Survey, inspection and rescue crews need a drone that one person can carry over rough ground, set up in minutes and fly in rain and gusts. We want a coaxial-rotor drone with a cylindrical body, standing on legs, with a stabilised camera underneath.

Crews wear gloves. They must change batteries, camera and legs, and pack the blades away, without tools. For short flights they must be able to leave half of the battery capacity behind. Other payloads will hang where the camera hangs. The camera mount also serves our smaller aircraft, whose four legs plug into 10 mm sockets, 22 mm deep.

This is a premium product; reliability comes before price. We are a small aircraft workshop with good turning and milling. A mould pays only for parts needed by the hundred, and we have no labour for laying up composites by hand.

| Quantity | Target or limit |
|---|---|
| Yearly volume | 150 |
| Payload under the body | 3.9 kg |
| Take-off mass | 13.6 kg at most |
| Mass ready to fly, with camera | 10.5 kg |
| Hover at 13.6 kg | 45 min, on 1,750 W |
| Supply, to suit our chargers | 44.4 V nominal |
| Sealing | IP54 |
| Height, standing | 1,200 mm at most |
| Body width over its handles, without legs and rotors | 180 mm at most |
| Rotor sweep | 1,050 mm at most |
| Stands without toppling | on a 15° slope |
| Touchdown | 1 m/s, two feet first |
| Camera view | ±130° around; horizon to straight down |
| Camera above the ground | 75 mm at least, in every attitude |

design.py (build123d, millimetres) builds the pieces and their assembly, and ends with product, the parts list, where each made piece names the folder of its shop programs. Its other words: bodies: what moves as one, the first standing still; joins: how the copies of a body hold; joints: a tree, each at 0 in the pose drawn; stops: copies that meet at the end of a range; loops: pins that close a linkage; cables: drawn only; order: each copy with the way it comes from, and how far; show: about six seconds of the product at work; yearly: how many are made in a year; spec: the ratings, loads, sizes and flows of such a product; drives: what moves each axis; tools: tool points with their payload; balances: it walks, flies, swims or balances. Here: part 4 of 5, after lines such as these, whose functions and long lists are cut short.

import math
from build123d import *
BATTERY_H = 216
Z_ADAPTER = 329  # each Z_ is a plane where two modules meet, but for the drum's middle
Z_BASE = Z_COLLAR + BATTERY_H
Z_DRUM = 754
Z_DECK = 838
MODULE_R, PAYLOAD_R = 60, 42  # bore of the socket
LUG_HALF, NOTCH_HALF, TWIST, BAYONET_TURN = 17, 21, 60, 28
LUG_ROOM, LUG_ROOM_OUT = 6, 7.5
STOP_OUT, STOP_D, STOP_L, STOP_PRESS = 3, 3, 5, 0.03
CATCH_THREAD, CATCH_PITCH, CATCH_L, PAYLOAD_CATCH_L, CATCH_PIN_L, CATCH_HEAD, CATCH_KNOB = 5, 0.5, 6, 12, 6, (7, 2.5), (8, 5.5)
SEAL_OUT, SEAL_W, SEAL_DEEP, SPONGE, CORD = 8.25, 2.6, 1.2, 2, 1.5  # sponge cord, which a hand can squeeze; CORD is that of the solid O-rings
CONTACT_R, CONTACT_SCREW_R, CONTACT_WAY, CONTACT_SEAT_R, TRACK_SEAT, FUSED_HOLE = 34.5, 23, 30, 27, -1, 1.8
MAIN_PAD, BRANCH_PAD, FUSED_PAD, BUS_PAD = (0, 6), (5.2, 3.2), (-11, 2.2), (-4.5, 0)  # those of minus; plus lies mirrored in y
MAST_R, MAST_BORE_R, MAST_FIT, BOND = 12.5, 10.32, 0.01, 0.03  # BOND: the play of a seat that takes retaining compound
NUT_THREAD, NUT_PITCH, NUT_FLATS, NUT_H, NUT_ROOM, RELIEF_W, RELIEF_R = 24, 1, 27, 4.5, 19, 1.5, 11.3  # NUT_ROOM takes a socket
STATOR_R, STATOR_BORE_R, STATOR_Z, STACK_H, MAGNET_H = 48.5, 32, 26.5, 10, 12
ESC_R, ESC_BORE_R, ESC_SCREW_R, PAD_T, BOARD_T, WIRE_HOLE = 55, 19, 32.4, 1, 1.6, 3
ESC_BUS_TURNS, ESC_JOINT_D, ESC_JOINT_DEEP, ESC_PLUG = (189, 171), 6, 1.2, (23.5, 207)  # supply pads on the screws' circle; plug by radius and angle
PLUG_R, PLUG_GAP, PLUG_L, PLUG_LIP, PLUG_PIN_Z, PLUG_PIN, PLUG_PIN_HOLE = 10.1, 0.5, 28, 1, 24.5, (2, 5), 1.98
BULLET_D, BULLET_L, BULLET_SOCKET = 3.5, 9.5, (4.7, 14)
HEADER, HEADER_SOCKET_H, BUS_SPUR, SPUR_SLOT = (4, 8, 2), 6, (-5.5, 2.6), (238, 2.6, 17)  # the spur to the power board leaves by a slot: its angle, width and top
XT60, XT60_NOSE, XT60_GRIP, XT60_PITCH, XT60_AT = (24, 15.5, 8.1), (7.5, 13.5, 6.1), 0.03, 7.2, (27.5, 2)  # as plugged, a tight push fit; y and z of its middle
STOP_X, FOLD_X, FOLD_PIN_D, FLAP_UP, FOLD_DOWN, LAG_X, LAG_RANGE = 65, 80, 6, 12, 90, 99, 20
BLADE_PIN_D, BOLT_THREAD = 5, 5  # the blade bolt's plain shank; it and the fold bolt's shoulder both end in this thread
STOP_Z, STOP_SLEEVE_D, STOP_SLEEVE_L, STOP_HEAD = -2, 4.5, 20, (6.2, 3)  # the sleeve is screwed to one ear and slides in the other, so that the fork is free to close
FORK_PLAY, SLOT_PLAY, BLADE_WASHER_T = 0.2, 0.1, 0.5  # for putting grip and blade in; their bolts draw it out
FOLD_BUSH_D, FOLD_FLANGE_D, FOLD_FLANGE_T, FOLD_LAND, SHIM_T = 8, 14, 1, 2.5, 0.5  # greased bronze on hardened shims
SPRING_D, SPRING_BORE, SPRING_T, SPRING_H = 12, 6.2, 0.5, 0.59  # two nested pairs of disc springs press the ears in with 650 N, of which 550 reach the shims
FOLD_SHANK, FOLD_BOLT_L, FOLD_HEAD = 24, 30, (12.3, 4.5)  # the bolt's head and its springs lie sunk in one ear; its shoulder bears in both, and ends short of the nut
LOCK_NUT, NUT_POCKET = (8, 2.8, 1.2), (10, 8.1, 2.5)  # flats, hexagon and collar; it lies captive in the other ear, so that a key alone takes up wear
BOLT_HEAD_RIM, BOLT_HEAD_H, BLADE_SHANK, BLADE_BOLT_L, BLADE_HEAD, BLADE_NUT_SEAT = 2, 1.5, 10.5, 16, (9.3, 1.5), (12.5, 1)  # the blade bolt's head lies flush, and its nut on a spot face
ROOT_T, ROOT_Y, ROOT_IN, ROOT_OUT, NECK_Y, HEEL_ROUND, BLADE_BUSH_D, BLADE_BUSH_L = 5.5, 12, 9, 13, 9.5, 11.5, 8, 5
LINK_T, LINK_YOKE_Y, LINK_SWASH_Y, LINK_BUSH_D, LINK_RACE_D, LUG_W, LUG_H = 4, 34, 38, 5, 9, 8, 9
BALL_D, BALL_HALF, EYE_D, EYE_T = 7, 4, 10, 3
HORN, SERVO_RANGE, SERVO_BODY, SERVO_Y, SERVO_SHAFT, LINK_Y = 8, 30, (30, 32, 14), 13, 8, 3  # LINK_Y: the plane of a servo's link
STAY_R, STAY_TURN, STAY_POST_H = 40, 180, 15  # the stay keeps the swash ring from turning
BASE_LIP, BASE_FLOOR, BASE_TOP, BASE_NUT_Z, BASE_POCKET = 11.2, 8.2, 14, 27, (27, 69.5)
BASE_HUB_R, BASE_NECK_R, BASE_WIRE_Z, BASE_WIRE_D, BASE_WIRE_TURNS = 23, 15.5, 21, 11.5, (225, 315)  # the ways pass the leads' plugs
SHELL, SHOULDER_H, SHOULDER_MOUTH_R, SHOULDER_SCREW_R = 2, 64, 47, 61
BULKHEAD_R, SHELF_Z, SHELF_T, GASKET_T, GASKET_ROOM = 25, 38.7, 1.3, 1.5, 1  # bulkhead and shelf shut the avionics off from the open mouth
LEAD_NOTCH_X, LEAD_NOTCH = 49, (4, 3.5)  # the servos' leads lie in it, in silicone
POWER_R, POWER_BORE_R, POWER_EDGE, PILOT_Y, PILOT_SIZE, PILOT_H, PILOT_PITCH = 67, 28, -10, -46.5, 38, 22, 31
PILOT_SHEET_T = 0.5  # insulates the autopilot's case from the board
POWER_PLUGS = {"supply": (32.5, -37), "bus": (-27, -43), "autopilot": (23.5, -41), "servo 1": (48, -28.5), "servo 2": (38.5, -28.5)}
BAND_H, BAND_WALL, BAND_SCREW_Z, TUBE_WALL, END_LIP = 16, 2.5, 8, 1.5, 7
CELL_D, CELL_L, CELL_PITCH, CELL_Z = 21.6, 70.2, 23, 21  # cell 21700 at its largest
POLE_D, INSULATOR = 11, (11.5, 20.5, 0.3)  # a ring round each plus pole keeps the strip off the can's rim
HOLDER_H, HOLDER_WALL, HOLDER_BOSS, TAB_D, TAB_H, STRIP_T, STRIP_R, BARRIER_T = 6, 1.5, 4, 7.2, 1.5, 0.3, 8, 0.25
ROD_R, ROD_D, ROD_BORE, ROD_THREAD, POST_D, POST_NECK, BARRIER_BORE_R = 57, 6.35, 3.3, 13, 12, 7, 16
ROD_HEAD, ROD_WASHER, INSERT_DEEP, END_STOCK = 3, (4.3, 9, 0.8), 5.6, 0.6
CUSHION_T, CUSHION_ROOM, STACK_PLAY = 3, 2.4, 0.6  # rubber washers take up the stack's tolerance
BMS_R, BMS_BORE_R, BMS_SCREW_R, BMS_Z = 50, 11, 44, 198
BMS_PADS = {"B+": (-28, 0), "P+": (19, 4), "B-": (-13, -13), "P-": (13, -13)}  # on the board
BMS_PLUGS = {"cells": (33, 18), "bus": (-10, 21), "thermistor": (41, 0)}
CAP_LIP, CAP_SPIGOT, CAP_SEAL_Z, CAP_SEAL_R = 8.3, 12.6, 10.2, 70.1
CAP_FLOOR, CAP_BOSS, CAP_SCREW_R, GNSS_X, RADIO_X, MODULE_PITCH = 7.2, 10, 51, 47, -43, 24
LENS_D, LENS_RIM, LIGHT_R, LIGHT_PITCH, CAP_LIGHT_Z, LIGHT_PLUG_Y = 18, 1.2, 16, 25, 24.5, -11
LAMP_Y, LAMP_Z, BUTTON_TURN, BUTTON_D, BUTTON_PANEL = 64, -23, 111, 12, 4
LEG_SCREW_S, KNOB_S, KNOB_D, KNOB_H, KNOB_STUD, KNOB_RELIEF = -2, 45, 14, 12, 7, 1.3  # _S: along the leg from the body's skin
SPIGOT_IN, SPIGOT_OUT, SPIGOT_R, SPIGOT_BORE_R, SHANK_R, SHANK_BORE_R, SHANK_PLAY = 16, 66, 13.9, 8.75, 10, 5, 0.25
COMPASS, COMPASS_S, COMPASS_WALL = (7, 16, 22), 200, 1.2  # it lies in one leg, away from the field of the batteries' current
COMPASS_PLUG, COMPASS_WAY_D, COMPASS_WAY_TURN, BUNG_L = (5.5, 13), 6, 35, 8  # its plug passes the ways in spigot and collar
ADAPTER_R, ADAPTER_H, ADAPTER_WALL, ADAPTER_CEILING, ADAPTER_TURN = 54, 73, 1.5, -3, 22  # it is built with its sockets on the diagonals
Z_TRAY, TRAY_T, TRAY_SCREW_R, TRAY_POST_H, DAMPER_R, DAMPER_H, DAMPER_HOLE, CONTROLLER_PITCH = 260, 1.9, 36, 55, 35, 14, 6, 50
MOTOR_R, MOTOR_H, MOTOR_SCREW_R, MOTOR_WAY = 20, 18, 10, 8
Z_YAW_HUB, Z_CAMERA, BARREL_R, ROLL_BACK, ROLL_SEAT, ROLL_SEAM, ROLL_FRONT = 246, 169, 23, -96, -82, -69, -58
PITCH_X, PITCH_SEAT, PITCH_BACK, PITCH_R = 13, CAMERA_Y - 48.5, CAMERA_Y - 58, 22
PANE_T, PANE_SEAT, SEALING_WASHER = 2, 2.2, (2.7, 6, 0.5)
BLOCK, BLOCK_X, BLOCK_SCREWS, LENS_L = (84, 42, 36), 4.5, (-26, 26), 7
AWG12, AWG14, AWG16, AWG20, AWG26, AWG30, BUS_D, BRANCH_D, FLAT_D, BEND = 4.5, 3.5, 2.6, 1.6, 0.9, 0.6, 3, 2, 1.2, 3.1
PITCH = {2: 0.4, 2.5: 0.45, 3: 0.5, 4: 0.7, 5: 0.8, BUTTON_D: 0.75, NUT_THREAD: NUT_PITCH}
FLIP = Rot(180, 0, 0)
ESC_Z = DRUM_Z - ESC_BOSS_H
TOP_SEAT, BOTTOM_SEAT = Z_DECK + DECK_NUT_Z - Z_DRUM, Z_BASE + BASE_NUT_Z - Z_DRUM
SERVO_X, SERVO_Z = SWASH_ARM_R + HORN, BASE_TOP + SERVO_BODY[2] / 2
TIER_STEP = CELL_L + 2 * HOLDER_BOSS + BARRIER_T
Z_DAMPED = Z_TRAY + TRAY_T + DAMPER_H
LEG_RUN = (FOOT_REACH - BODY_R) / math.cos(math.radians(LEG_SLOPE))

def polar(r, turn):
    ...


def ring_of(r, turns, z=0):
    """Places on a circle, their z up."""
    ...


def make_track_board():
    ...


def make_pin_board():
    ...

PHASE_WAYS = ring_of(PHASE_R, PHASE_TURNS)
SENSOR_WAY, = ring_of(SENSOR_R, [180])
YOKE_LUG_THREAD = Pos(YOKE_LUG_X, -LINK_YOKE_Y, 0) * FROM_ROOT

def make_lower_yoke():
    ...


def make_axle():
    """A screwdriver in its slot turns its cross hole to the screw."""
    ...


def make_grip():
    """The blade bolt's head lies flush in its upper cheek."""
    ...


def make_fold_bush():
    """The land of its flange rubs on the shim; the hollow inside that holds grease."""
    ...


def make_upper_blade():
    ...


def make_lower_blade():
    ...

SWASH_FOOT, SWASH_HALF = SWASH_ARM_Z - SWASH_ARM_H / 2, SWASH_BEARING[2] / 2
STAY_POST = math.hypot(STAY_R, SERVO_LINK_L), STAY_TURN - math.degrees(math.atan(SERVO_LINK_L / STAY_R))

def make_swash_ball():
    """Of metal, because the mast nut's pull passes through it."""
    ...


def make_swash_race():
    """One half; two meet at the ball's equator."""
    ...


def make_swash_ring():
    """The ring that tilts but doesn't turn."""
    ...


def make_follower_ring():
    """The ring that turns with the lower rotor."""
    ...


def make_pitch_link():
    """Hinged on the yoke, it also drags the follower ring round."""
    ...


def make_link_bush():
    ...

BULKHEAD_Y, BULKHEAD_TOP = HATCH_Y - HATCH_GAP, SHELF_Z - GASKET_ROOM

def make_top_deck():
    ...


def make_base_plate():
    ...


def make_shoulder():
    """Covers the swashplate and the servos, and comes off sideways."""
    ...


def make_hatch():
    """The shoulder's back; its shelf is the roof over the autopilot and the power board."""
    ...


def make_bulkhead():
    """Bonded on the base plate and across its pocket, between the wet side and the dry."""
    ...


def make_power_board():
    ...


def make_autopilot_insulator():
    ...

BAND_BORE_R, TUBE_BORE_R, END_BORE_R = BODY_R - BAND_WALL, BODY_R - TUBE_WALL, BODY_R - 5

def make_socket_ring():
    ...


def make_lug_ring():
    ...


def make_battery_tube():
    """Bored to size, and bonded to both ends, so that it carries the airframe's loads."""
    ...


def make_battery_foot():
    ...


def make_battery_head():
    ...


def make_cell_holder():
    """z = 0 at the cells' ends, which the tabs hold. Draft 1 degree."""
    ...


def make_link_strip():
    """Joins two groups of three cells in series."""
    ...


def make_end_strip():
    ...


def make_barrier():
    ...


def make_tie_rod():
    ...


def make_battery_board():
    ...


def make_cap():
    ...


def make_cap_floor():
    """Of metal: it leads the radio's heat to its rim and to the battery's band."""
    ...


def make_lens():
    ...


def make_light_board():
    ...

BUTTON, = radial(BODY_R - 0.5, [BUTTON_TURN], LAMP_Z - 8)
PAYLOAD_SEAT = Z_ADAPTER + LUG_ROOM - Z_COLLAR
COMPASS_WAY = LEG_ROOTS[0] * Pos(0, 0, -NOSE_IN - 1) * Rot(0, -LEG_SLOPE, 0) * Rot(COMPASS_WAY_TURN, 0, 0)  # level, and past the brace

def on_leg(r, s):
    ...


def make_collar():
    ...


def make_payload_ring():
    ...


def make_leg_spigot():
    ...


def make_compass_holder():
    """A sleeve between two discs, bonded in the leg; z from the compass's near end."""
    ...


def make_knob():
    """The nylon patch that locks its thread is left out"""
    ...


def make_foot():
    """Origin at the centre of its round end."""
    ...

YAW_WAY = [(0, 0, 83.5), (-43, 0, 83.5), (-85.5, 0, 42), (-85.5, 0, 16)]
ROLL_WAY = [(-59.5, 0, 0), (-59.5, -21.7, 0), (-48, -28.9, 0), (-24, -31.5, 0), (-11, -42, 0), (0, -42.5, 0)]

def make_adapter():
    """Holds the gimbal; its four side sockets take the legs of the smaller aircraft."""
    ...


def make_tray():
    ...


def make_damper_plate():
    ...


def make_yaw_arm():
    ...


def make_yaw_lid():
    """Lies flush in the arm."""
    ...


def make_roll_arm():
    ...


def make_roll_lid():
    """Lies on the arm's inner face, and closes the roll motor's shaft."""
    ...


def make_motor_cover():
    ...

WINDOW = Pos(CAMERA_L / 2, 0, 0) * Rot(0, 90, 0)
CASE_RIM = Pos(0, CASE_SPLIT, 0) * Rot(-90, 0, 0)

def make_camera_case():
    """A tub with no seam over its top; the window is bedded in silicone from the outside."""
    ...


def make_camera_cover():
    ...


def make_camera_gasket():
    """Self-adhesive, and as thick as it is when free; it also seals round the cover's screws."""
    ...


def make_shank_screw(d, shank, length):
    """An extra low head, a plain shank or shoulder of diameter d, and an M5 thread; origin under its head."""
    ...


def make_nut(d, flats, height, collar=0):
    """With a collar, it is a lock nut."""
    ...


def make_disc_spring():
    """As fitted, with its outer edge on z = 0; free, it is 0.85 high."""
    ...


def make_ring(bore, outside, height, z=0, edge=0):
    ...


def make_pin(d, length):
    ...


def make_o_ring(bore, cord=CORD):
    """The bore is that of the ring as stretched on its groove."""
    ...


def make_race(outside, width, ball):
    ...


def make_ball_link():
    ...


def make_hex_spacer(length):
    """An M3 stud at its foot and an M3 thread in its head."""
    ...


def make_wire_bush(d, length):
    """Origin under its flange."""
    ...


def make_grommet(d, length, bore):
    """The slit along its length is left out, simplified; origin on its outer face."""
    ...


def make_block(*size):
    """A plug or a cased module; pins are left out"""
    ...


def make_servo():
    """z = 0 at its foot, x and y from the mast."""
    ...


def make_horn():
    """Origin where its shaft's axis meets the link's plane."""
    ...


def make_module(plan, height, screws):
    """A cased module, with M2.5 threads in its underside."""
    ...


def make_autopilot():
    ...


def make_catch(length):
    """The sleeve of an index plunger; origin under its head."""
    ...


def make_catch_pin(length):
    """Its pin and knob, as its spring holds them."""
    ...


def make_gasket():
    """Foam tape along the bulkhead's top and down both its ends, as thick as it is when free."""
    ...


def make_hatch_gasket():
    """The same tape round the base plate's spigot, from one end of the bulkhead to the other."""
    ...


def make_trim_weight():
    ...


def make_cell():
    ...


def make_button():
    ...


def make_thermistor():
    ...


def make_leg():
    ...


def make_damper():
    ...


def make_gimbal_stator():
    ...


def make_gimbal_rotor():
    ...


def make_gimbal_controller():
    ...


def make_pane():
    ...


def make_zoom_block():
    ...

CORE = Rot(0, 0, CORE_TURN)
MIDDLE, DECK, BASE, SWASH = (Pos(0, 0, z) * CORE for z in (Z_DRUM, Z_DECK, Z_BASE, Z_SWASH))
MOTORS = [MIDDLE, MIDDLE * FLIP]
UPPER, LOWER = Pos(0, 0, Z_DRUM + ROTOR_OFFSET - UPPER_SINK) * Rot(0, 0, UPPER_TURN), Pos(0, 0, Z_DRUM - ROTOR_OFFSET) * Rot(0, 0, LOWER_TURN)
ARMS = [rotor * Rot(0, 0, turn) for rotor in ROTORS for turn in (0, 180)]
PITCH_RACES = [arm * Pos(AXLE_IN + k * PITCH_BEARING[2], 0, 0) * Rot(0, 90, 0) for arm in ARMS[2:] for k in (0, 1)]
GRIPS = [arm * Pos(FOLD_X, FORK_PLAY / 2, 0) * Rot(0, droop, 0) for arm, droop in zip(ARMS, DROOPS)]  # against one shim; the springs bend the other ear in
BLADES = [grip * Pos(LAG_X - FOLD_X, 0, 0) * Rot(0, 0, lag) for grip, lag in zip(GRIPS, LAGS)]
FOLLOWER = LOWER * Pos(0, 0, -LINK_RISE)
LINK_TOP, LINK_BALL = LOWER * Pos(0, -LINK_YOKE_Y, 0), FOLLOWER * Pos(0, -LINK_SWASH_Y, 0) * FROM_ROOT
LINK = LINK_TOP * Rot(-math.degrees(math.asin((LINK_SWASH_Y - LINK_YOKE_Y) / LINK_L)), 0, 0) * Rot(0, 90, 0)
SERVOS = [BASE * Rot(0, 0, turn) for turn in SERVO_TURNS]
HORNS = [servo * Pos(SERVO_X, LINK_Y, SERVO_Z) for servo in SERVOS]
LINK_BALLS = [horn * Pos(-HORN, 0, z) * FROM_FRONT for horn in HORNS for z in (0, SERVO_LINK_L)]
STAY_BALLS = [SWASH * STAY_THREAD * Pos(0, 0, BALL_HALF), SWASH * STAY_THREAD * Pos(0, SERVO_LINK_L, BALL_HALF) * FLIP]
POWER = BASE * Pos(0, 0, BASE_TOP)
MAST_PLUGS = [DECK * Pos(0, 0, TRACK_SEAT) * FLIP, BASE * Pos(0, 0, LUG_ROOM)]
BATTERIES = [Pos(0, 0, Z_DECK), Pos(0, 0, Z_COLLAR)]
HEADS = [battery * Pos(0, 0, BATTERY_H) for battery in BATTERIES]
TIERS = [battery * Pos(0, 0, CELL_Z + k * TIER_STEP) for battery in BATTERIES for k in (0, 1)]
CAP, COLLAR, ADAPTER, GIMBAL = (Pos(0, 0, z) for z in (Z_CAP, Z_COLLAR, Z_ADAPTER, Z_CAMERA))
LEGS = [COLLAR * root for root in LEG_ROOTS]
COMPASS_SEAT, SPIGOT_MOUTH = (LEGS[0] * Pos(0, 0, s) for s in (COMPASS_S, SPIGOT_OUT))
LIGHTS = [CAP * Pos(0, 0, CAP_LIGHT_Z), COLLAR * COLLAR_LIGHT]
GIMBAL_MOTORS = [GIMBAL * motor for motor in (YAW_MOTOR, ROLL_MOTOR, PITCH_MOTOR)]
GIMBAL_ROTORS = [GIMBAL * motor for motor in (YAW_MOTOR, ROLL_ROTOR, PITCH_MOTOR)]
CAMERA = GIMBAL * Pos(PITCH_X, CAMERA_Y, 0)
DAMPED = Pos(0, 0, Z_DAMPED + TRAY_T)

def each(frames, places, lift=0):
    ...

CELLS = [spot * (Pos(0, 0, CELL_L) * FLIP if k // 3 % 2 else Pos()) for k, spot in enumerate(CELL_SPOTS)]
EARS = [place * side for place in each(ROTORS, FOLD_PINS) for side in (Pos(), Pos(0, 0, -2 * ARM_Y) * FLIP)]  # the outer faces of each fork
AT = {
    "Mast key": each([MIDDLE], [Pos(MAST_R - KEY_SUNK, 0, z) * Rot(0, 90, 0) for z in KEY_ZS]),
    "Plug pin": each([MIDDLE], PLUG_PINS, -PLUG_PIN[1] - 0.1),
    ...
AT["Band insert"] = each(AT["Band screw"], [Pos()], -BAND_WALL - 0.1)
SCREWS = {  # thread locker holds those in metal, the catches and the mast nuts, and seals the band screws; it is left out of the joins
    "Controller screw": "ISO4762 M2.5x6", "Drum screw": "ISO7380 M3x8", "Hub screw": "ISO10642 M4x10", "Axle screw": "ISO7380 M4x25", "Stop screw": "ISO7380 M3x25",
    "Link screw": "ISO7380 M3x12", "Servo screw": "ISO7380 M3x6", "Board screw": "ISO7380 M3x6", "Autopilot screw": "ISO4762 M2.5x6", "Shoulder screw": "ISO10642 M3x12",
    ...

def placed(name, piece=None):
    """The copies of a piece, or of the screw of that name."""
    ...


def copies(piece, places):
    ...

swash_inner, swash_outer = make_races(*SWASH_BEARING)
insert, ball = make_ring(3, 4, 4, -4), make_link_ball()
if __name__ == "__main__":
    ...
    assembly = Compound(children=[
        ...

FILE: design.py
        LOWER * make_lower_yoke(),  # Lower yoke-1
        *placed("Axle", make_axle()),  # Axle
        *placed("Axle screw"),  # Axle screw
        *placed("Stop screw"),  # Stop screw
        *placed("Stop sleeve", make_ring(3.2, STOP_SLEEVE_D, STOP_SLEEVE_L, edge=0.15)),  # Stop sleeve
        *placed("Fold bolt", make_shank_screw(FOLD_PIN_D, FOLD_SHANK, FOLD_BOLT_L)),  # Fold bolt
        *placed("Fold bolt washer", make_ring(FOLD_PIN_D + 0.1, SPRING_D, SHIM_T)),  # Fold bolt washer

        *placed("Fold nut", make_nut(BOLT_THREAD, *LOCK_NUT)),  # Fold nut
        *placed("Fold spring", make_disc_spring()),  # Fold spring
        *placed("Fold shim", make_ring(FOLD_PIN_D + 0.1, FOLD_FLANGE_D, SHIM_T)),  # Fold shim
        *placed("Fold bush", make_fold_bush()),  # Fold bush
        *copies(make_grip(), GRIPS),  # Grip
        *copies(make_upper_blade(), BLADES[:2]),  # Upper blade
        *copies(make_lower_blade(), BLADES[2:]),  # Lower blade
        *placed("Blade washer", make_ring(5.3, 10, BLADE_WASHER_T)),  # Blade washer
        *placed("Blade bush", make_ring(5.03, BLADE_BUSH_D, BLADE_BUSH_L, edge=0.2)),  # Blade bush
        *placed("Blade bolt", make_shank_screw(BLADE_PIN_D, BLADE_SHANK, BLADE_BOLT_L)),  # Blade bolt
        *placed("Blade nut", make_nut(BOLT_THREAD, *LOCK_NUT)),  # Blade nut
        SWASH * make_swash_ball(),  # Swash ball-1
        *copies(make_swash_race(), [SWASH * FLIP, SWASH]),  # Swash race
        SWASH * make_swash_ring(),  # Swash ring-1
        SWASH * Pos(0, 0, -SWASH_HALF) * swash_inner,  # Swash inner ring-1
        SWASH * Pos(0, 0, -SWASH_HALF) * swash_outer,  # Swash outer ring-1
        FOLLOWER * make_follower_ring(),  # Follower ring-1
        POWER * Pos(*polar(*STAY_POST)) * make_hex_spacer(STAY_POST_H),  # Stay post-1
        LINK * make_pitch_link(),  # Pitch link-1
        LOWER * YOKE_LUG_THREAD * make_link_bush(),  # Link bush-1
        LINK_BALL * make_race(LINK_RACE_D, EYE_T, BALL_D),  # Pitch link race-1
        LINK_BALL * ball,  # Pitch link ball-1
        *copies(make_servo(), each(SERVOS, [Pos(0, 0, BASE_TOP)])),  # Servo
        *copies(make_horn(), HORNS),  # Horn
        *placed("Servo screw"),  # Servo screw
        *copies(make_ball_link(), LINK_BALLS[::2] + STAY_BALLS[:1]),  # Ball link
        *copies(ball, LINK_BALLS + STAY_BALLS),  # Link ball
        *placed("Link screw"),  # Link screw
        DECK * make_top_deck(),  # Top deck-1
        BASE * make_base_plate(),  # Base plate-1
        *placed("Base bush", make_grommet(BASE_WIRE_D, BULKHEAD_R + SHELL - NUT_ROOM, 3.6)),  # Base bush
        BASE * make_bulkhead(),  # Bulkhead-1
        BASE * make_gasket(),  # Bulkhead gasket-1
        BASE * make_hatch_gasket(),  # Hatch gasket-1
        POWER * make_power_board(),  # Power board-1
        *placed("Board screw"),  # Board screw
        POWER * Pos(0, 0, BOARD_T) * make_autopilot_insulator(),  # Autopilot insulator-1
        POWER * Pos(0, PILOT_Y, BOARD_T + PILOT_SHEET_T) * make_autopilot(),  # Autopilot-1
        *placed("Autopilot screw"),  # Autopilot screw
        BASE * make_shoulder(),  # Shoulder-1
        BASE * make_hatch(),  # Hatch-1
        *placed("Shoulder insert", insert),  # Shoulder insert
        *placed("Shoulder screw"),  # Shoulder screw
        *placed("Track board", make_track_board()),  # Track board
        *placed("Pin board", make_pin_board()),  # Pin board
        *placed("Core contact screw"),  # Core contact screw
        *placed("Track board screw"),  # Track board screw
        *placed("Pin board screw"),  # Pin board screw
        *placed("Stop pin", make_pin(STOP_D, STOP_L)),  # Stop pin
        *placed("Catch", make_catch(CATCH_L)),  # Catch
        *placed("Catch", make_catch_pin(CATCH_L)),  # Catch pin
        *placed("Payload catch", make_catch(PAYLOAD_CATCH_L)),  # Payload catch
        *placed("Payload catch", make_catch_pin(PAYLOAD_CATCH_L)),  # Payload catch pin
        *copies(make_o_ring(2 * (MODULE_R + SEAL_OUT) - SPONGE, SPONGE), AT["Module seal"][:4]),  # Module seal
        AT["Module seal"][4] * make_o_ring(2 * (PAYLOAD_R + SEAL_OUT) - SPONGE, SPONGE),  # Payload seal-1
        *copies(make_socket_ring(), BATTERIES),  # Socket ring
        *copies(make_lug_ring(), HEADS),  # Lug ring
        *copies(make_battery_tube(), each(BATTERIES, [Pos(0, 0, BAND_H)])),  # Battery tube
        *copies(make_battery_foot(), BATTERIES),  # Battery foot
        *copies(make_battery_head(), HEADS),  # Battery head
        *placed("Band insert", insert),  # Band insert
        *placed("Band screw"),  # Band screw
        *placed("Band seal", make_o_ring(2 * (BAND_BORE_R - 0.9 * CORD))),  # Band seal
        *placed("Tie rod", make_tie_rod()),  # Tie rod
        *placed("Cushion", make_ring(6.5, POST_D, CUSHION_T)),  # Cushion
        *placed("Thermistor", make_thermistor()),  # Thermistor
        *placed("Rod washer", make_ring(*ROD_WASHER)),  # Rod washer
        *placed("Rod screw"),  # Rod screw
        *placed("Cell holder", make_cell_holder()),  # Cell holder
        *placed("Cell", make_cell()),  # Cell
        *placed("Cell insulator", make_ring(*INSULATOR)),  # Cell insulator
        *placed("Link strip", make_link_strip()),  # Link strip
        *placed("End strip", make_end_strip()),  # End strip
        *copies(make_barrier(), each(TIERS[::2], [Pos(0, 0, CELL_L + HOLDER_BOSS)])),  # Barrier
        *copies(make_battery_board(), each(BATTERIES, [Pos(0, 0, BMS_Z + BOARD_T) * Rot(0, 180, 0)])),  # Battery board
        *placed("Battery board screw"),  # Battery board screw
        CAP * make_cap(),  # Cap-1
        CAP * make_cap_floor(),  # Cap floor-1
        CAP * Pos(0, 0, CAP_SEAL_Z) * make_o_ring(2 * CAP_SEAL_R, SPONGE),  # Cap seal-1
        *placed("Cap screw"),  # Cap screw
        CAP * Pos(GNSS_X, 0, CAP_FLOOR) * make_module(Circle(17), 11, ring_of(MODULE_PITCH / 2, (90, 270))),  # Satellite receiver-1
        CAP * Pos(RADIO_X, 0, CAP_FLOOR) * make_module(RectangleRounded(26, 47, 2), 10, ring_of(MODULE_PITCH / 2, (90, 270))),  # Radio-1
        *placed("Module screw"),  # Module screw
        *copies(make_light_board(), LIGHTS),  # Light board
        *placed("Light screw"),  # Light screw
        *placed("Lens", make_lens()),  # Lens
        COLLAR * make_collar(),  # Collar-1
        COLLAR * BUTTON * make_button(),  # Power button-1
        COLLAR * BUTTON * Pos(0, 0, -BUTTON_PANEL) * FLIP * make_nut(BUTTON_D, 14, 2.5),  # Button nut-1
        ADAPTER * make_payload_ring(),  # Payload ring-1
        *placed("Collar screw"),  # Collar screw
        *copies(make_leg_spigot(), LEGS),  # Leg spigot
        *placed("Leg screw"),  # Leg screw
        *copies(make_leg(), LEGS),  # Leg
        COMPASS_SEAT * make_compass_holder(),  # Compass holder-1
        COMPASS_SEAT * make_block(*COMPASS),  # Compass-1
        SPIGOT_MOUTH * Pos(0, 0, -COMPASS_PLUG[1] / 2) * make_grommet(2 * (SPIGOT_R - 2), BUNG_L, COMPASS_PLUG[0] + 2 * BOND),  # Spigot bung-1
        SPIGOT_MOUTH * Pos(0, 0, -COMPASS_PLUG[1]) * make_pin(*COMPASS_PLUG),  # Compass socket-1
        SPIGOT_MOUTH * make_pin(*COMPASS_PLUG),  # Compass plug-1
        *placed("Knob", make_knob()),  # Knob
        *copies(make_foot(), each(LEGS, [Pos(0, 0, LEG_RUN)])),  # Foot
        ADAPTER * Rot(0, 0, ADAPTER_TURN) * make_adapter(),  # Adapter-1
        *placed("Tray insert", insert),  # Tray insert
        *placed("Tray post", make_hex_spacer(TRAY_POST_H)),  # Tray post
        Pos(0, 0, Z_TRAY) * make_tray(),  # Tray-1
        *placed("Tray screw"),  # Tray screw
        *placed("Damper", make_damper()),  # Damper
        Pos(0, 0, Z_DAMPED) * make_damper_plate(),  # Damper plate-1
        *placed("Gimbal bush", make_wire_bush(MOTOR_WAY, TRAY_T - 0.1)),  # Gimbal bush
        DAMPED * make_gimbal_controller(),  # Gimbal controller-1
        *placed("Gimbal controller screw"),  # Gimbal controller screw
        *placed("Gimbal controller nut", make_nut(3, 5.5, 2.4, 1.6)),  # Gimbal controller nut
        *placed("Yaw stop screw"),  # Yaw stop screw
        *placed("Yaw stop nut", make_nut(3, 5.5, 2.4, 1.6)),  # Yaw stop nut
        *copies(make_gimbal_stator(), GIMBAL_MOTORS),  # Gimbal stator
        *copies(make_gimbal_rotor(), GIMBAL_ROTORS),  # Gimbal rotor
        *placed("Stator screw"),  # Stator screw
        *placed("Rotor screw"),  # Rotor screw
        GIMBAL * make_yaw_arm(),  # Yaw arm-1
        GIMBAL * make_roll_arm(),  # Roll arm-1
        GIMBAL * make_yaw_lid(),  # Yaw lid-1
        GIMBAL * make_roll_lid(),  # Roll lid-1
        *placed("Lid screw"),  # Lid screw
        *copies(make_motor_cover(), [GIMBAL_MOTORS[1] * Pos(0, 0, ROLL_BACK - ROLL_SEAT + 0.1), GIMBAL_MOTORS[2] * Pos(0, 0, PITCH_BACK - PITCH_SEAT + 0.1)]),  # Motor cover
        CAMERA * make_camera_case(),  # Camera case-1
        CAMERA * make_camera_cover(),  # Camera cover-1
        CAMERA * CASE_RIM * Pos(0, 0, GASKET_ROOM - GASKET_T) * make_camera_gasket(),  # Camera gasket-1
        *placed("Camera grommet", make_grommet(MOTOR_WAY + 2, SHELL + 0.4, 2.6)),  # Camera grommet
        *placed("Case screw"),  # Case screw
        CAMERA * make_zoom_block(),  # Zoom block-1
        CAMERA * make_trim_weight(),  # Trim weight-1
        *placed("Block washer", make_ring(*SEALING_WASHER)),  # Block washer
        *placed("Block screw"),  # Block screw
        CAMERA * WINDOW * Pos(0, 0, -PANE_SEAT) * make_pane(),  # Window-1
    ])


# ---------------------------------------------------------------- the product

def of(name, *numbers):
    return [f"{name}-{n}" for n in numbers]


def nth(name, k, count=1):
    """The k-th set of so many copies, k from 0."""
    return of(name, *range(k * count + 1, (k + 1) * count + 1))


def spot(place, x=0, y=0, z=0):
    return [round(v, 3) for v in (place * Pos(x, y, z)).position]


def aim(place, x=0, y=0, z=1):
    return [round(v, 5) for v in (place * Pos(x, y, z)).position - place.position]


def put(names, way=None, travel=30, **more):
    return {"put": [names] if isinstance(names, str) else names, **({"from": way, "travel": travel} if way else {}), **more}


def drive_in(names, travel=15, way=1):
    """Screws, pins and inserts, each along its own axis."""
    steps = []
    for name in names:
        piece, _, number = name.rpartition("-")
        along = aim(AT[piece][int(number) - 1], z=way)
        if steps and steps[-1]["from"] == along:
            steps[-1]["put"].append(name)
        else:
            steps.append(put(name, along, travel))
    return steps


def group(name, *steps):
    return {"group": name, "steps": list(steps)}


def twist_on(name, way):
    return put("@" + name, way, 30, turn={"at": [0, 0, 0], "axis": way, "angle": TWIST})


UP, DOWN = [0, 0, 1], [0, 0, -1]


def contact_steps(board, way, plug):
    """The core's two boards have pins on their backs, and go into a plug of the mast."""
    if plug is None:
        return [put(board, way)]
    return [group(f"contact {plug + 1}", put(board), put(nth("Bullet", plug, 4) + nth("Bus header", plug), aim(MAST_PLUGS[plug]), 10)), put(f"@contact {plug + 1}", way)]


def loom_steps(k):
    return [group(f"plug {k + 1}", put(nth("Mast plug", k)), put(nth("Bullet socket", k, 4) + nth("Bus socket", k), aim(MAST_PLUGS[k]))),
            put(f"@plug {k + 1}", aim(MAST_PLUGS[k], z=-1), 35), *drive_in(nth("Plug pin", k), 10),
            put(nth("Plug pad", k), aim(MOTORS[k], *Y), 10), put(nth("Controller socket", k), aim(MOTORS[k], *Y), 10)]


def lug_side(k):
    """Track board and seal of the k-th face with lugs."""
    screws = nth("Track board screw", k - 1, 2) if k else of("Core contact screw", 1, 2)
    return [*contact_steps(f"Track board-{k + 1}", UP, None if k else 0), *drive_in(screws), put(f"Module seal-{k + 1}" if k < 4 else "Payload seal-1", UP, 10)]


def socket_side(k):
    screws = [of("Core contact screw", 3, 4), nth("Pin board screw", 0, 2), nth("Pin board screw", 1, 2), of("Core contact screw", 5, 6), nth("Pin board screw", 2, 2)][k]
    return [*contact_steps(f"Pin board-{k + 1}", DOWN, None if k else 1), *drive_in(screws)]


def stop_pins(k):
    return drive_in(nth("Stop pin", k, 2), way=-1)


def catch_in(k):
    return put(CATCH_COPIES[k], aim(CATCHES[k]), 25)


def stator_steps(k):
    out, back = aim(MOTORS[k]), aim(MOTORS[k], z=-1)
    return group(f"stator {k + 1}", put(nth("Stator plate", k)), put(nth("Stator", k), out), put(nth("Thermal pad", k), back), put(nth("Speed controller", k), back),
                 *drive_in(nth("Controller screw", k, 4)), put(nth("Drum seal", k), back, 10))


def rotor_steps(k):
    out, back = aim(MOTORS[k]), aim(MOTORS[k], z=-1)
    first, second = (of("Main inner ring", n) + of("Main outer ring", n) for n in (2 * k + 1, 2 * k + 2))
    return group(f"rotor {k + 1}", put(nth("Bell", k)), put(nth("Magnet ring", k), back), put(first, out), put(nth("Outer spacer", k) + nth("Inner spacer", k), out),
                 put(second, out), put(HUB_COPIES[k], out), *drive_in(nth("Hub screw", k, 6), 40),
                 *[put(nth("Pitch inner ring", n) + nth("Pitch outer ring", n), aim(PITCH_RACES[n]), 15) for n in range(4 * k)],
                 put(YOKES[k], out), *drive_in(nth("Axle", k, 2), 80), *drive_in(nth("Axle screw", k, 2), 30))


def blade_steps(k):
    """Washers and shims are bonded first, so that nothing loose lies in the slot or the fork."""
    out, washers = aim(BLADES[k], 1, 0, 0), nth("Blade washer", k, 2)
    return [group(f"blade {k + 1}", put(nth("Grip", k)), *drive_in(nth("Fold bush", k, 2)),
                  group(f"aerofoil {k + 1}", put(BLADE_COPIES[k]), *drive_in(nth("Blade bush", k)), *drive_in(washers[:1], way=-1), *drive_in(washers[1:])),
                  put(f"@aerofoil {k + 1}", out), *drive_in(nth("Blade bolt", k), 25), *drive_in(nth("Blade nut", k))),
            put(nth("Fold shim", k, 2), aim(ARMS[k], 1, 0, 0), 20), put(f"@blade {k + 1}", aim(ARMS[k], 1, 0, 0), 40), *drive_in(nth("Fold nut", k) + nth("Fold bolt washer", k)),
            *[put(spring, aim(EARS[2 * k]), 10) for spring in nth("Fold spring", k, 4)], *drive_in(nth("Fold bolt", k), 45), *drive_in(nth("Stop sleeve", k), 30), *drive_in(nth("Stop screw", k), 30)]


def tier_steps(k):
    """The thermistor lies on the upper tier of each battery."""
    holders, strips, rings = nth("Cell holder", k, 2), nth("Link strip", k, 5), nth("Cell insulator", k, len(CELLS))
    upper, lower = ([ring for n, ring in enumerate(rings) if n // 3 % 2 == side] for side in (0, 1))
    return [group(f"tier {k + 1}", put(holders[0]), put(lower, UP), put(nth("Cell", k, len(CELLS)), UP), put(upper, UP), put(holders[1], UP),
                  put(strips[:3], DOWN), put(strips[3:] + nth("End strip", k, 2), UP), *[put(nth("Thermistor", k // 2), UP)] * (k % 2)),
            put(f"@tier {k + 1}", DOWN, BATTERY_H)]


def battery_steps(k):
    """The pack is built on its head, wired and tried; then come the tube and the foot, so that each glued lip only enters its own end of the bore."""
    seals, washers, screws = nth("Band seal", k, 2), nth("Rod washer", k, 6), nth("Rod screw", k, 6)
    return group(f"battery {k + 1}", put(nth("Battery head", k)), *drive_in(nth("Band insert", 2 * k + 1, 6)), put(nth("Battery board", k), DOWN, 50),
                 *drive_in(nth("Battery board screw", k, 3)), put(nth("Tie rod", k, 3), DOWN, 60), *drive_in(washers[3:]), *drive_in(screws[3:]),
                 put(nth("Cushion", k, 3), DOWN, BATTERY_H), *tier_steps(2 * k + 1), put(nth("Barrier", k), DOWN, BATTERY_H), *tier_steps(2 * k),
                 put(seals[1], UP, 15), put(nth("Lug ring", k), UP), *drive_in(nth("Band screw", 2 * k + 1, 6)), *lug_side(k + 1), put(nth("Battery tube", k), DOWN, BATTERY_H),
                 group(f"foot {k + 1}", put(nth("Battery foot", k)), *drive_in(nth("Band insert", 2 * k, 6))),
                 put(f"@foot {k + 1}", DOWN), *drive_in(washers[:3]), *drive_in(screws[:3]), *socket_side(k + 1),
                 put(seals[0], DOWN, 15), put(nth("Socket ring", k), DOWN), *drive_in(nth("Band screw", 2 * k, 6)), *stop_pins(k + 1))


def servo_steps(k):
    return [put(nth("Servo", k) + nth("Horn", k), UP), *drive_in(nth("Servo screw", k, 3)),
            put(nth("Ball link", k) + nth("Link ball", k, 2), aim(LINK_BALLS[2 * k]), 10), *drive_in(nth("Link screw", 2 * k))]


def light_steps(k):
    return [put(nth("Lens", k), aim(LIGHTS[k]), 10), put(nth("Light board", k), aim(LIGHTS[k], z=-1), 25, **({"path": [aim(LIGHTS[k], z=-25), [0, 0, -60]]} if k else {})),
            *drive_in(nth("Light screw", k, 2), 10)]


def leg_steps(k):
    along = aim(LEGS[k])
    plug = [] if k else [put("Spigot bung-1", along, 20), put("Compass socket-1", along, 20), put("Compass plug-1", along, 10)]
    compass = [] if k else [group("compass", put("Compass holder-1"), put("Compass-1", aim(LEGS[k], z=-1))), put("@compass", aim(LEGS[k], z=-1), COMPASS_S + 30)]
    return [put(nth("Leg spigot", k), along, 50), *drive_in(nth("Leg screw", k), 10), *plug, group(f"leg {k + 1}", put(nth("Leg", k)), *compass, put(nth("Foot", k), along, 50)),
            put(f"@leg {k + 1}", along, 70), *drive_in(nth("Knob", k), 10)]


def gimbal_motor(k):
    return nth("Gimbal stator", k) + nth("Gimbal rotor", k)


def hinge(name, on, moves, place, axis, **more):
    return {"name": name, "type": "hinge", "on": on, "moves": moves, "at": spot(place), "axis": aim(place, *axis), **more}


def made(material, finish, *names):
    return {name: {"folder": name.lower().replace(" ", "_"), "material": material, "finish": finish, **({"threads": PLANNED[name]} if name in PLANNED else {})} for name in names}


def bought(what, grams, finish, material, **more):
    return {"bought": what, "grams": grams, "finish": finish, "material": material, **more}


def threads(places, d, depth, male=False, pitch=None):
    return [{"male": male, "d": d, "pitch": pitch or PITCH[d], "from": spot(place), "to": spot(place, z=-depth)} for place in places]


PLANNED = {"Mast": threads([Pos(0, 0, TOP_SEAT + NUT_H), Pos(0, 0, BOTTOM_SEAT - NUT_H) * FLIP], NUT_THREAD, NUT_H + 1 - RELIEF_W, male=True),
           "Mast nut": threads([Pos(0, 0, NUT_H)], NUT_THREAD, NUT_H), "Knob": threads([Pos(0, 0, -KNOB_RELIEF)], 5, KNOB_STUD - KNOB_RELIEF, male=True),
           "Leg spigot": threads([on_leg(SPIGOT_R, KNOB_S)], 5, SPIGOT_R - SPIGOT_BORE_R)}
BLADE_COPIES = of("Upper blade", 1, 2) + of("Lower blade", 1, 2)
YOKES, HUB_COPIES = ["Upper yoke-1", "Lower yoke-1"], ["Upper hub-1", "Hub-1"]
CATCHES = AT["Catch"] + AT["Payload catch"]
CATCH_COPIES = [*[nth("Catch", k) + nth("Catch pin", k) for k in range(4)], ["Payload catch-1", "Payload catch pin-1"]]
ON_YOKE = {"Axle": 2, "Axle screw": 2, "Stop screw": 2, "Stop sleeve": 2, "Fold bolt": 2, "Fold bolt washer": 2, "Fold spring": 8, "Fold shim": 4, "Fold nut": 2}
X, Y, Z = (1, 0, 0), (0, 1, 0), (0, 0, 1)
ANODISED, SATIN, GREY = "#26272a anodised aluminium", "#242527 plastic", "#35373a plastic"
MAIN_MOTOR = "frameless brushless outrunner motor 107 x 97 x 10 with Hall sensors, 85 rpm/V, 50 V 1200 W, 3.5 N m, 5 N m peak"
GIMBAL_MOTOR = "hollow-shaft gimbal motor 40 x 18 with bearings and magnetic encoder, 12 V 0.1 N m, 0.2 N m peak"
SERVO = "sealed metal-gear servo 30 x 32 x 14 with horn, 8 V 1.1 N m, 60 degrees in 0.1 s"
CATCH, PAYLOAD_CATCH = (f"sealed index plunger M5 x 0.5 x {length} with pull knob, pin 3 x {CATCH_PIN_L}, stroke 3.5, spring 3 to 8 N" for length in (CATCH_L, PAYLOAD_CATCH_L))
BALL_LINK = "ball link, 20 mm centres, with two 7 mm balls for M3"
BRIGHT = ("Drum screw", "Axle screw", "Stop screw", "Band screw", "Collar screw", "Leg screw", "Link screw")
CELLS_ON = [(f"Link strip-{5 * tier + n + 1}", range(18 * tier + first + 1, 18 * tier + first + 7)) for tier in range(4) for n, first in enumerate((0, 6, 12, 3, 9))] \
    + [(f"End strip-{2 * tier + n + 1}", range(18 * tier + first + 1, 18 * tier + first + 4)) for tier in range(4) for n, first in enumerate((0, 15))]

POLES = (("red", 1), ("black", -1))


def rounded(r, runs):
    """Body, point and direction along corners that are rounded to r; each run is a body, a frame and corners in that frame."""
    corners = [(body, (frame * Pos(*corner)).position) for body, frame, *points in runs for corner in points]
    ways = [(b - a).normalized() for (_, a), (_, b) in zip(corners, corners[1:])]
    through = [(*corners[0], ways[0])]
    for (body, corner), u, v in zip(corners[1:], ways, ways[1:]):
        half = math.radians(u.get_angle(v)) / 2
        middle = [(body, corner + (v - u).normalized() * r * (1 / math.cos(half) - 1), (u + v).normalized())] if half > 0.5 else []
        through += [(body, corner - u * r * math.tan(half), u), *middle, (body, corner + v * r * math.tan(half), v)] if half > 0.05 else [(body, corner, (u + v).normalized())]
    return through + [(*corners[-1], ways[-1])]


def wire(d, colour, through):
    return {"d": d, "finish": colour + " rubber", "through": [[body, [round(v, 3) for v in at], [round(v, 4) for v in way]] for body, at, way in through]}


def cable(d, colour, *runs):
    return wire(d, colour, rounded(BEND * d, runs))


def lead(d, colour, frame, *corners):
    return cable(d, colour, ("frame", frame, *corners))


def twin(d, *runs):
    """Two cores side by side."""
    middle, side = [], Vector(X)
    for body, at, way in rounded(BEND * FLAT_D, runs):
        side = (side - way * side.dot(way)).normalized() if abs(side.dot(way)) < 0.99 else Vector(Y)
        middle.append((body, at, way, side))
    return [wire(d, colour, [(body, at + side * pole * d / 2, way) for body, at, way, side in middle]) for colour, pole in POLES]


def pad(spot_xy, side=0):
    """A contact board's pad, in the core's frame: side 1 is plus."""
    return (spot_xy[0], -side * spot_xy[1]) if side else spot_xy


def turned_pad(spot_xy, side=0):
    return tuple((CORE * Pos(*pad(spot_xy, side))).position)[:2]

def motor_cables(motor, contact_z, crossed):
    """From the mast's plug and out of its cross hole to the controller's plug, and on to the controller and the windings; the lower motor's pair makes half a twist."""
    (x, y), (plug_x, plug_y), board, (plug_at, z) = polar(ESC_SCREW_R, ESC_BUS_TURNS[0]), polar(*ESC_PLUG), ESC_Z - BOARD_T, XT60_AT
    back, free, spur = contact_z - PLUG_GAP - PLUG_LIP - BULLET_SOCKET[1], contact_z - PLUG_L - 3, (BUS_SPUR[0], -BUS_SPUR[1] if crossed else BUS_SPUR[1])

    def loom(side):
        start, lane = pad(BRANCH_PAD, -side if crossed else side), plug_at + side * XT60_PITCH / 2
        return [(*start, back), (*start, free), *([(5.2 + 2.8 * side, -0.7 * side, contact_z / 2)] if crossed else []), (2.2, -1.85 * side, 25), (2.2, -1.85 * side, z),
                (29 + 2 * side, -1.85 * side, z), (29 + 2 * side, lane, z), (XT60[0] / 2, lane, z)]

    def tail(side):
        lane, bend = plug_at + side * XT60_PITCH / 2, -30.5 - 5.5 * side
        return [(-XT60[0] / 2, lane, z), (bend, lane, z), *([(bend, 9, z)] if side < 0 else []), (x, -y * side, z), (x, -y * side, board)]

    return [*[lead(AWG14, colour, motor, *run(side)) for run in (loom, tail) for colour, side in POLES],
            lead(BRANCH_D, "grey", motor, (*spur, contact_z - HEADER[2] - HEADER_SOCKET_H), (*spur, free), (-7.5, spur[1], free - 12), (-7.5, 0, 25), (-7.5, 0, z), (plug_x, 0, z),
                 (plug_x, -plug_y, z + 3), (plug_x, -plug_y, board)),
            *[lead(AWG14, colour, motor * way, (0, 0, board), (0, 0, STATOR_Z - 3)) for colour, way in zip(("red", "yellow", "black"), PHASE_WAYS)],
            lead(BRANCH_D, "grey", motor * SENSOR_WAY, (0, 0, board), (0, 0, STATOR_Z - 3))]


def core_cables():
    """Both poles and the signal bus run up the mast, from one plug to the other."""
    low, high, power, signal = Z_BASE + LUG_ROOM, Z_DECK + TRACK_SEAT, PLUG_GAP + PLUG_LIP + BULLET_SOCKET[1], HEADER[2] + HEADER_SOCKET_H
    return [*[lead(d, colour, CORE, (*at, low + deep), (*at, high - deep))
              for d, colour, at, deep in ((AWG12, "red", pad(MAIN_PAD, 1), power), (AWG12, "black", pad(MAIN_PAD, -1), power), (BUS_D, "grey", BUS_PAD, signal))],
            *motor_cables(MOTORS[0], high - Z_DRUM, False), *motor_cables(MOTORS[1], Z_DRUM - low, True)]


def avionics_cables():
    def plug(name, z, shift=0):
        x, y = POWER_PLUGS[name]
        return "frame", BASE, (x + shift, y, z), (x + shift, y, BASE_TOP + BOARD_T)

    def way_out(turn, r, rise):
        z, out = BASE_WIRE_Z + rise, BULKHEAD_R + 9 - 2 * rise
        return "frame", BASE * Rot(0, 0, turn), (r, 0, z), (out, 0, z), (out, 0, low + rise)

    def supply(side):
        """Round the mast's plug, under the spur of the bus."""
        at, rise = pad(FUSED_PAD, side), -0.9 * side
        round_plug = [(*polar(15.5, turn), z + rise) for turn, z in ((222, 12.5), (252, 13), (280, 16))]
        return ("frame", BASE, (*at, LUG_ROOM), (*at, 12.5 + rise), *round_plug), way_out(BASE_WIRE_TURNS[1], 14, rise), plug("supply", low + rise, 2.5 * side)

    def servo_lead(k, pin):
        z = BULKHEAD_TOP - 2.7 + 1.2 * k
        between = [(*polar(52 + pin, turn), z) for turn in (80, 35)] if k else []
        return (("frame", SERVOS[k], (SERVO_X + pin, 30 + pin, BASE_TOP + SERVO_BODY[2]), (SERVO_X + pin, 30 + pin, z)),
                ("frame", BASE, *between, (LEAD_NOTCH_X + pin, 0, z), (LEAD_NOTCH_X + pin, -14, z)), plug(f"servo {k + 1}", z, 2 * pin))

    low, spur = 33.5, (BUS_SPUR[0], -BUS_SPUR[1])
    return [*[cable(AWG20, colour, *supply(side)) for colour, side in POLES],
            cable(BRANCH_D, "grey", ("frame", BASE, (*spur, LUG_ROOM + HEADER[2] + HEADER_SOCKET_H), (*spur, BASE_WIRE_Z)), way_out(BASE_WIRE_TURNS[0], 15, 0), plug("bus", low)),
            *twin(AWG26, ("frame", BASE, (PILOT_SIZE / 2, POWER_PLUGS["autopilot"][1], 26)), plug("autopilot", 26)),
            *[cable(AWG26, colour, *servo_lead(k, pin)) for k in (0, 1) for colour, pin in (("white", -1), ("red", 0), ("black", 1))]]


def battery_cables(battery):
    """All rise through the free place in the middle of the cells; the loop in B- lets the head be lifted to solder it.
    The jackets of B- and of the lead between the tiers end inside the barrier's bore; their bared ends lie on the strips."""
    pads = {name: (-x, y) for name, (x, y) in (BMS_PADS | BMS_PLUGS).items()}
    low, high = (CELL_Z + k * TIER_STEP + CELL_L + STRIP_T for k in (0, 1))
    lying, on_board, loop, arch, top, taps = AWG14 / 2, BMS_Z + BOARD_T + AWG14 / 2, high + 16.5, high + 14, BATTERY_H + TRACK_SEAT, []

    def from_strip(turn):
        return (*polar(BARRIER_BORE_R - 0.5, turn), low + AWG12 / 2), (*polar(4.8, turn), low + AWG12 / 2 + 3), (*polar(4.8, turn), arch)

    for n in range(12):
        tier, side, turn = n // 6, 1 - n // 6 * 2, 300 - n % 6 * 60
        z = CELL_Z + tier * TIER_STEP + (CELL_L + STRIP_T + AWG26 / 2 if n % 2 else -STRIP_T - AWG26 / 2)
        pin, swing = (pads["cells"][0], pads["cells"][1] + 1.25 * (5 - n)), math.degrees(math.atan2(*pads["cells"][::-1])) - turn
        taps.append(cable(AWG26, "white", ("frame", battery * Rot(0, 0, turn), (20, 2 * side, z), (8.7, 2.8 * side, z), (8.7, 2.8 * side, high + 6.5),
                                           (*polar(17, swing / 4), high + 6.5), (*polar(24, swing * 0.6), high + 6.5)), ("frame", battery, (*pin, high + 6.5), (*pin, BMS_Z))))
    risers = ((AWG12, "red", turned_pad(MAIN_PAD, 1), polar(6, 110)), (AWG12, "black", turned_pad(MAIN_PAD, -1), polar(6, 250)), (BUS_D, "grey", turned_pad(BUS_PAD), (0, 0)))
    branch = turned_pad((BUS_PAD[0], -2.6))
    return [*[lead(d, colour, battery, (*end, LUG_ROOM), (*end, CELL_Z), (*lane, low - 10), (*lane, loop), (*end, top - 6), (*end, top)) for d, colour, end, lane in risers],
            lead(AWG12, "yellow", battery, *from_strip(0), (36, -16, arch), (36, -16, high)),
            lead(AWG14, "red", battery, (2 * CELL_PITCH, 0, high + lying), (*pads["B+"], high + lying), (*pads["B+"], BMS_Z)),
            lead(AWG12, "black", battery, *from_strip(300), (4, -48, arch), (32, -48, arch), (32, -26, arch), (*pads["B-"], arch), (*pads["B-"], BMS_Z)),
            *[lead(AWG14, colour, battery, (*pads[name], on_board), (*turned_pad(BRANCH_PAD, side), on_board), (*turned_pad(BRANCH_PAD, side), top))
              for (colour, side), name in zip(POLES, ("P+", "P-"))],
            lead(BRANCH_D, "grey", battery, (*pads["bus"], BMS_Z), (*pads["bus"], BMS_Z - 12), (*branch, BMS_Z - 12), (*branch, top)), *taps,
            *twin(AWG30, ("frame", battery, (*pads["thermistor"], high + 5), (*pads["thermistor"], BMS_Z)))]


def light_plug(light):
    return "frame", light, (0, -LIGHT_R - 5, -4.4), (0, -LIGHT_R - 5, BOARD_T + 1.5), (0, LIGHT_PLUG_Y, BOARD_T + 1.5)


def end_cables():
    """In the cap, where the radio has its supply and the video pair, and in the collar, whose riser hangs on the track board's fuse."""
    def signal(y):
        return turned_pad((BUS_PAD[0], y))

    level, button, lamp = CAP_BOSS + 4, LAMP_Z - 8, LAMP_Z - LIGHT_R - 5
    return [*[core for y, end in ((-1, GNSS_X - 17), (1, RADIO_X + 13), (3, RADIO_X + 13))
              for core in twin(AWG26, ("frame", CAP, (*signal(y), LUG_ROOM), (*signal(y), level), (end, signal(y)[1], level)))],
            *twin(AWG26, ("frame", CAP, (*signal(-3), LUG_ROOM), (*signal(-3), CAP_LIGHT_Z - 4.4)), light_plug(LIGHTS[0])),
            *[lead(AWG16, colour, COLLAR * CORE, *[(*pad(at, side), z) for at, z in ((FUSED_PAD, TRACK_SEAT), (FUSED_PAD, -18), (MAIN_PAD, PAYLOAD_SEAT + 12), (MAIN_PAD, PAYLOAD_SEAT))])
              for colour, side in POLES],
            lead(BUS_D, "grey", COLLAR * CORE, (*BUS_PAD, TRACK_SEAT), (*BUS_PAD, PAYLOAD_SEAT)),
            *twin(AWG26, ("frame", COLLAR, (*signal(-3), TRACK_SEAT), (*signal(-3), lamp), (9, 24, lamp)), light_plug(LIGHTS[1])),
            *twin(AWG26, ("frame", COLLAR, (*signal(3), TRACK_SEAT), (*signal(3), button)), ("frame", COLLAR * BUTTON, (0, 0, -45), (0, 0, -14)))]


def compass_cables():
    """The coil in the leg lets it be drawn off far enough to part the plug."""
    spur, coil = turned_pad((BUS_PAD[0] - 2.6, 0)), [(*polar(10.5, 90 * k), SPIGOT_OUT + 32 + 5.5 * k) for k in range(16)]
    return [*twin(AWG26, ("frame", COLLAR, (*spur, TRACK_SEAT), (*spur, -17), (*polar(24, 75), -17)), ("frame", COLLAR * COMPASS_WAY, (0, 0, -17), (0, 0, 0)),
                  ("frame", SPIGOT_MOUTH, (0, 0, -COMPASS_PLUG[1]))),
            lead(BRANCH_D, "grey", LEGS[0], (0, 0, SPIGOT_OUT + COMPASS_PLUG[1]), (0, 0, SPIGOT_OUT + 22), *coil, (0, 0, COMPASS_S - 9), (0, 0, COMPASS_S))]


def gimbal_cables():
    """They twist in the motors' hollow shafts, and lie in the arms' channels; their plugs pass the shafts and both channels' ends."""
    def yaw_arm(y):
        return [("frame", DAMPED, (0, y, 6), (0, y, -TRAY_T)), ("yaw arm", GIMBAL, *[(x, y, z) for x, _, z in YAW_WAY])]

    def roll_arm(y, z):
        return [*yaw_arm(y), ("yaw arm", GIMBAL, (ROLL_SEAT - 7, y, 0)), ("roll arm", GIMBAL, *[(*corner[:2], z) for corner in ROLL_WAY])]

    rim, behind = MOTOR_WAY / 2 - 1, ROLL_WAY[-1][1]
    return [*[lead(d, colour, ADAPTER * CORE, (*at, TRACK_SEAT), (*at, -12), (2 * at[0], 2 * at[1], -24), (2 * at[0], 2 * at[1], Z_DAMPED + TRAY_T + 18 - Z_ADAPTER))
              for d, colour, at in ((AWG20, "red", pad(MAIN_PAD, 1)), (AWG20, "black", pad(MAIN_PAD, -1)), (BRANCH_D, "grey", BUS_PAD))],
            *twin(AWG30, ("frame", DAMPED, (rim - 0.6, 0, 6), (rim - 0.6, 0, -TRAY_T), (rim, 0, -8))),
            *twin(AWG30, *yaw_arm(1.25), ("yaw arm", GIMBAL, (ROLL_SEAT - 7.7, 1.25, rim), (ROLL_SEAT, 1.25, rim))),
            *twin(AWG30, *roll_arm(-1.25, 0.7), ("roll arm", GIMBAL, (PITCH_X - rim, behind, 0.7), (PITCH_X - rim, PITCH_SEAT, 0.7))),
            *twin(AWG30, *roll_arm(0, -0.7), ("roll arm", GIMBAL, (PITCH_X, behind, -0.7)), ("camera", CAMERA, (0, -BLOCK[1] / 2, 0)))]


# The cables; where a lead has more cores, its supply pair is drawn
# Rails
#   44.4 V bus, 40 A in a hover and 90 A at the peak: both batteries in parallel (12S3P, 660 Wh each), each through the 60 A fuse and the switches in the plus line
#     of its battery board; minus is never switched; 12 AWG from contact to contact, plugged at both ends of the mast
#     one battery can carry it all: 12 AWG between its tiers and from its minus to its board; the short links, which their ends cool, are 14 AWG
#     each battery precharges the bus through 25 ohm in 0.3 s; the converters of power board and speed controllers stay off under 26 V, and for 0.9 s
#   44.4 V branches, each behind the 7 A fuse of the contact board where it begins: 20 AWG to the power board; 16 AWG down the collar, then 20 AWG, to the gimbal controller
#   5 V 3.5 A: power board; feeds the autopilot alone
#   5 V 3.5 A of the signal bus: a second converter on the power board, with its own current limit; feeds the satellite receiver, the compass, the radio and both
#     light boards; it ends in the collar, and does not reach the payload's socket
#   8 V 3.5 A: power board; feeds the servos
#   5 V 0.1 A: each speed controller's own converter; feeds its motor's Hall sensors
#   12 V 0.8 A: the gimbal controller's own regulator; feeds the gimbal's motors and the zoom block
# Signal bus, eight cores and tracks: 5 V, CAN high and low, button, flash, data, and a twisted 100BASE-T1 pair; it has no ground of its own
#   5 V and both CAN lines cross each contact on two pins; every made CAN node has a crystal
# Drivers and inputs
#   main motors, 31 A rated and 45 A at the peak in their windings, but 28 A each at most from the bus on one battery: a speed controller each, on CAN, with 25 mV/A from each leg's shunt;
#     14 AWG from the mast's nearer plug through an XT60, three 14 AWG phase leads, and a five-core lead from the Hall sensors
#   servos, with their own encoders: pulses from the autopilot through the power board, a lead each
#   gimbal motors with encoders, and the camera's inertial sensor: gimbal controller, a lead each through the hollow shafts
#   video: from the gimbal controller's encoder over the 100BASE-T1 pair to the radio
#   cell groups: twelve taps and a thermistor to the battery board, which reads its shunt at 10 mV/A; satellite receiver, compass and radio: CAN; lights: the flash and data lines of the signal bus
#   start and stop: the power button, over the signal bus, wakes both battery boards; pressed again, it opens their switches and so cuts every drive; there are no brakes and no fans
CABLES = [*core_cables(), *avionics_cables(), *battery_cables(BATTERIES[0]), *battery_cables(BATTERIES[1]), *end_cables(), *compass_cables(), *gimbal_cables()]

product = {
    "name": "Coaxial-rotor cylindrical drone with gimbal camera",
    "yearly": 150,
    "balances": True,
    "pieces": {
        **made("aluminium 7075-T6", ANODISED, "Hub", "Upper hub", "Upper yoke", "Lower yoke", "Grip", "Swash ring", "Follower ring", "Pitch link", "Swash ball", "Leg spigot"),
        **made("aluminium 6061-T6", ANODISED, "Stator plate", "Drum", "Bell", "Top deck", "Base plate", "Socket ring", "Lug ring", "Payload ring",
               "Upper sleeve", "Lower sleeve", "Cap floor"),
        **made("aluminium 6061-T6", "aluminium", "Inner spacer", "Outer spacer", "Tie rod", "Knob"),
        **made("aluminium 5052-H32", ANODISED, "Tray", "Damper plate"),
        **made("alloy steel 42CrMo4", "nickel", "Mast"),
        **made("stainless steel 303", "stainless steel", "Mast nut", "Axle"),
        **made("phosphor bronze", "bronze", "Link bush", "Swash race", "Fold bush"),
        **made("copper", "copper", "Link strip", "End strip"),
        **made("PPS-GF40", "#38393b plastic", "Upper blade", "Lower blade"),
        **made("PA12", SATIN, "Collar", "Shoulder", "Hatch", "Bulkhead", "Cap", "Adapter", "Mast plug", "Compass holder"),
        **made("PA12", GREY, "Yaw arm", "Roll arm", "Yaw lid", "Roll lid", "Camera case", "Camera cover"),
        **made("PC", SATIN, "Battery tube", "Barrier", "Autopilot insulator"),
        **made("PC", GREY, "Motor cover"),
        **made("PC", "clear", "Lens"),
        **made("PC-ABS V0", "black plastic", "Cell holder", "Battery foot", "Battery head"),
        **made("rubber EPDM", "black rubber", "Foot"),
        **made("silicone", "grey rubber", "Thermal pad"),
        **made("foam", "black rubber", "Camera gasket"),
        **made("FR4", "green", "Speed controller", "Power board", "Battery board", "Light board", "Track board", "Pin board"),
        **{name: {"bought": size, "finish": "stainless steel" if name in BRIGHT else "blackened steel"} for name, size in SCREWS.items()},
        **{name: {"bought": size, "finish": "blackened steel"} for name, size in (("Gimbal controller nut", "ISO10511 M3"), ("Yaw stop nut", "ISO10511 M3"), ("Rod washer", "ISO7089 M4"))},
        **{name: bought("low lock nut M5 with nylon ring, 8 across flats, 4 high", 0.9, "blackened steel", "steel", threads=threads([Pos(0, 0, sum(LOCK_NUT[1:]))], BOLT_THREAD, sum(LOCK_NUT[1:])))
           for name in ("Blade nut", "Fold nut")},
        "Blade washer": bought("nylon shim washer 5.3 x 10 x 0.5", 0.03, "black plastic", "PA6"),
        "Block washer": {"bought": "NYLON M2.5", "finish": "black plastic"},
        "Fold spring": bought("disc spring to DIN 2093, 12 x 6.2 x 0.5, free height 0.85, 325 N", 0.33, "blackened steel", "spring steel"),
        "Fold bolt washer": bought("hardened and ground shim washer 6.1 x 12 x 0.5", 0.33, "steel", "spring steel"),
        "Fold shim": bought("hardened and ground shim washer 6.1 x 14 x 0.5", 0.49, "steel", "spring steel"),
        "Fold bolt": bought(f"shoulder screw with extra low head, ground shoulder {FOLD_PIN_D} x {FOLD_SHANK}, thread M5 x {FOLD_BOLT_L - FOLD_SHANK}, class 12.9", 6.8, "blackened steel",
                            "alloy steel 42CrMo4", threads=threads([Pos(0, 0, -FOLD_SHANK)], BOLT_THREAD, FOLD_BOLT_L - FOLD_SHANK, male=True)),
        "Blade bolt": bought(f"rotor blade bolt M5 x {BLADE_BOLT_L} with extra low head and {BLADE_SHANK} mm of plain shank, class 10.9", 3, "blackened steel",
                             "alloy steel 42CrMo4", threads=threads([Pos(0, 0, -BLADE_SHANK)], BOLT_THREAD, BLADE_BOLT_L - BLADE_SHANK, male=True)),
        "Blade bush": bought("oiled sintered bronze bush 5 x 8 x 5", 1, "bronze", "bronze"),
        "Stop sleeve": bought("spacer sleeve 3.2 x 4.5 x 20", 1.2, "stainless steel", "stainless steel"),
        "Stop pin": {"bought": "ISO2338 3x5"},
        "Band insert": {"bought": "INSERT M3x4"},
        "Shoulder insert": {"bought": "INSERT M3x4"},
        "Tray insert": {"bought": "INSERT M3x4"},
        **{name: bought(f"ring of EPDM sponge cord, {bore} x {SPONGE}", 0.6, "black rubber", "foam") for name, bore in (("Module seal", 134), ("Payload seal", 98), ("Cap seal", 140))},
        "Drum seal": {"bought": "ORING 122x1"},
        **{name: bought("self-adhesive EPDM foam tape 2 x 1.5, cut to length", 0.1, "black rubber", "foam") for name in ("Bulkhead gasket", "Hatch gasket")},
        "Band seal": {"bought": "ORING 139x1.5"},
        "Cushion": bought("silicone rubber washer 6.5 x 12 x 3", 0.3, "grey rubber", "silicone"),
        "Cell insulator": bought("self-adhesive fish paper ring 11.5 x 20.5 x 0.3 for a 21700 cell", 0.08, "#5f7f6f plastic", "paper"),
        "Thermistor": bought("NTC thermistor 10 k, epoxy bead 3 x 5 on leads", 0.1, "black plastic", "epoxy"),
        "Main inner ring": {"bought": "BEARING 6805"},
        "Main outer ring": {"bought": "BEARING 6805"},
        "Pitch inner ring": {"bought": "BEARING 686"},
        "Pitch outer ring": {"bought": "BEARING 686"},
        "Swash inner ring": bought("sealed ball bearing 6809, 45 x 58 x 7", 16, "steel", "steel"),
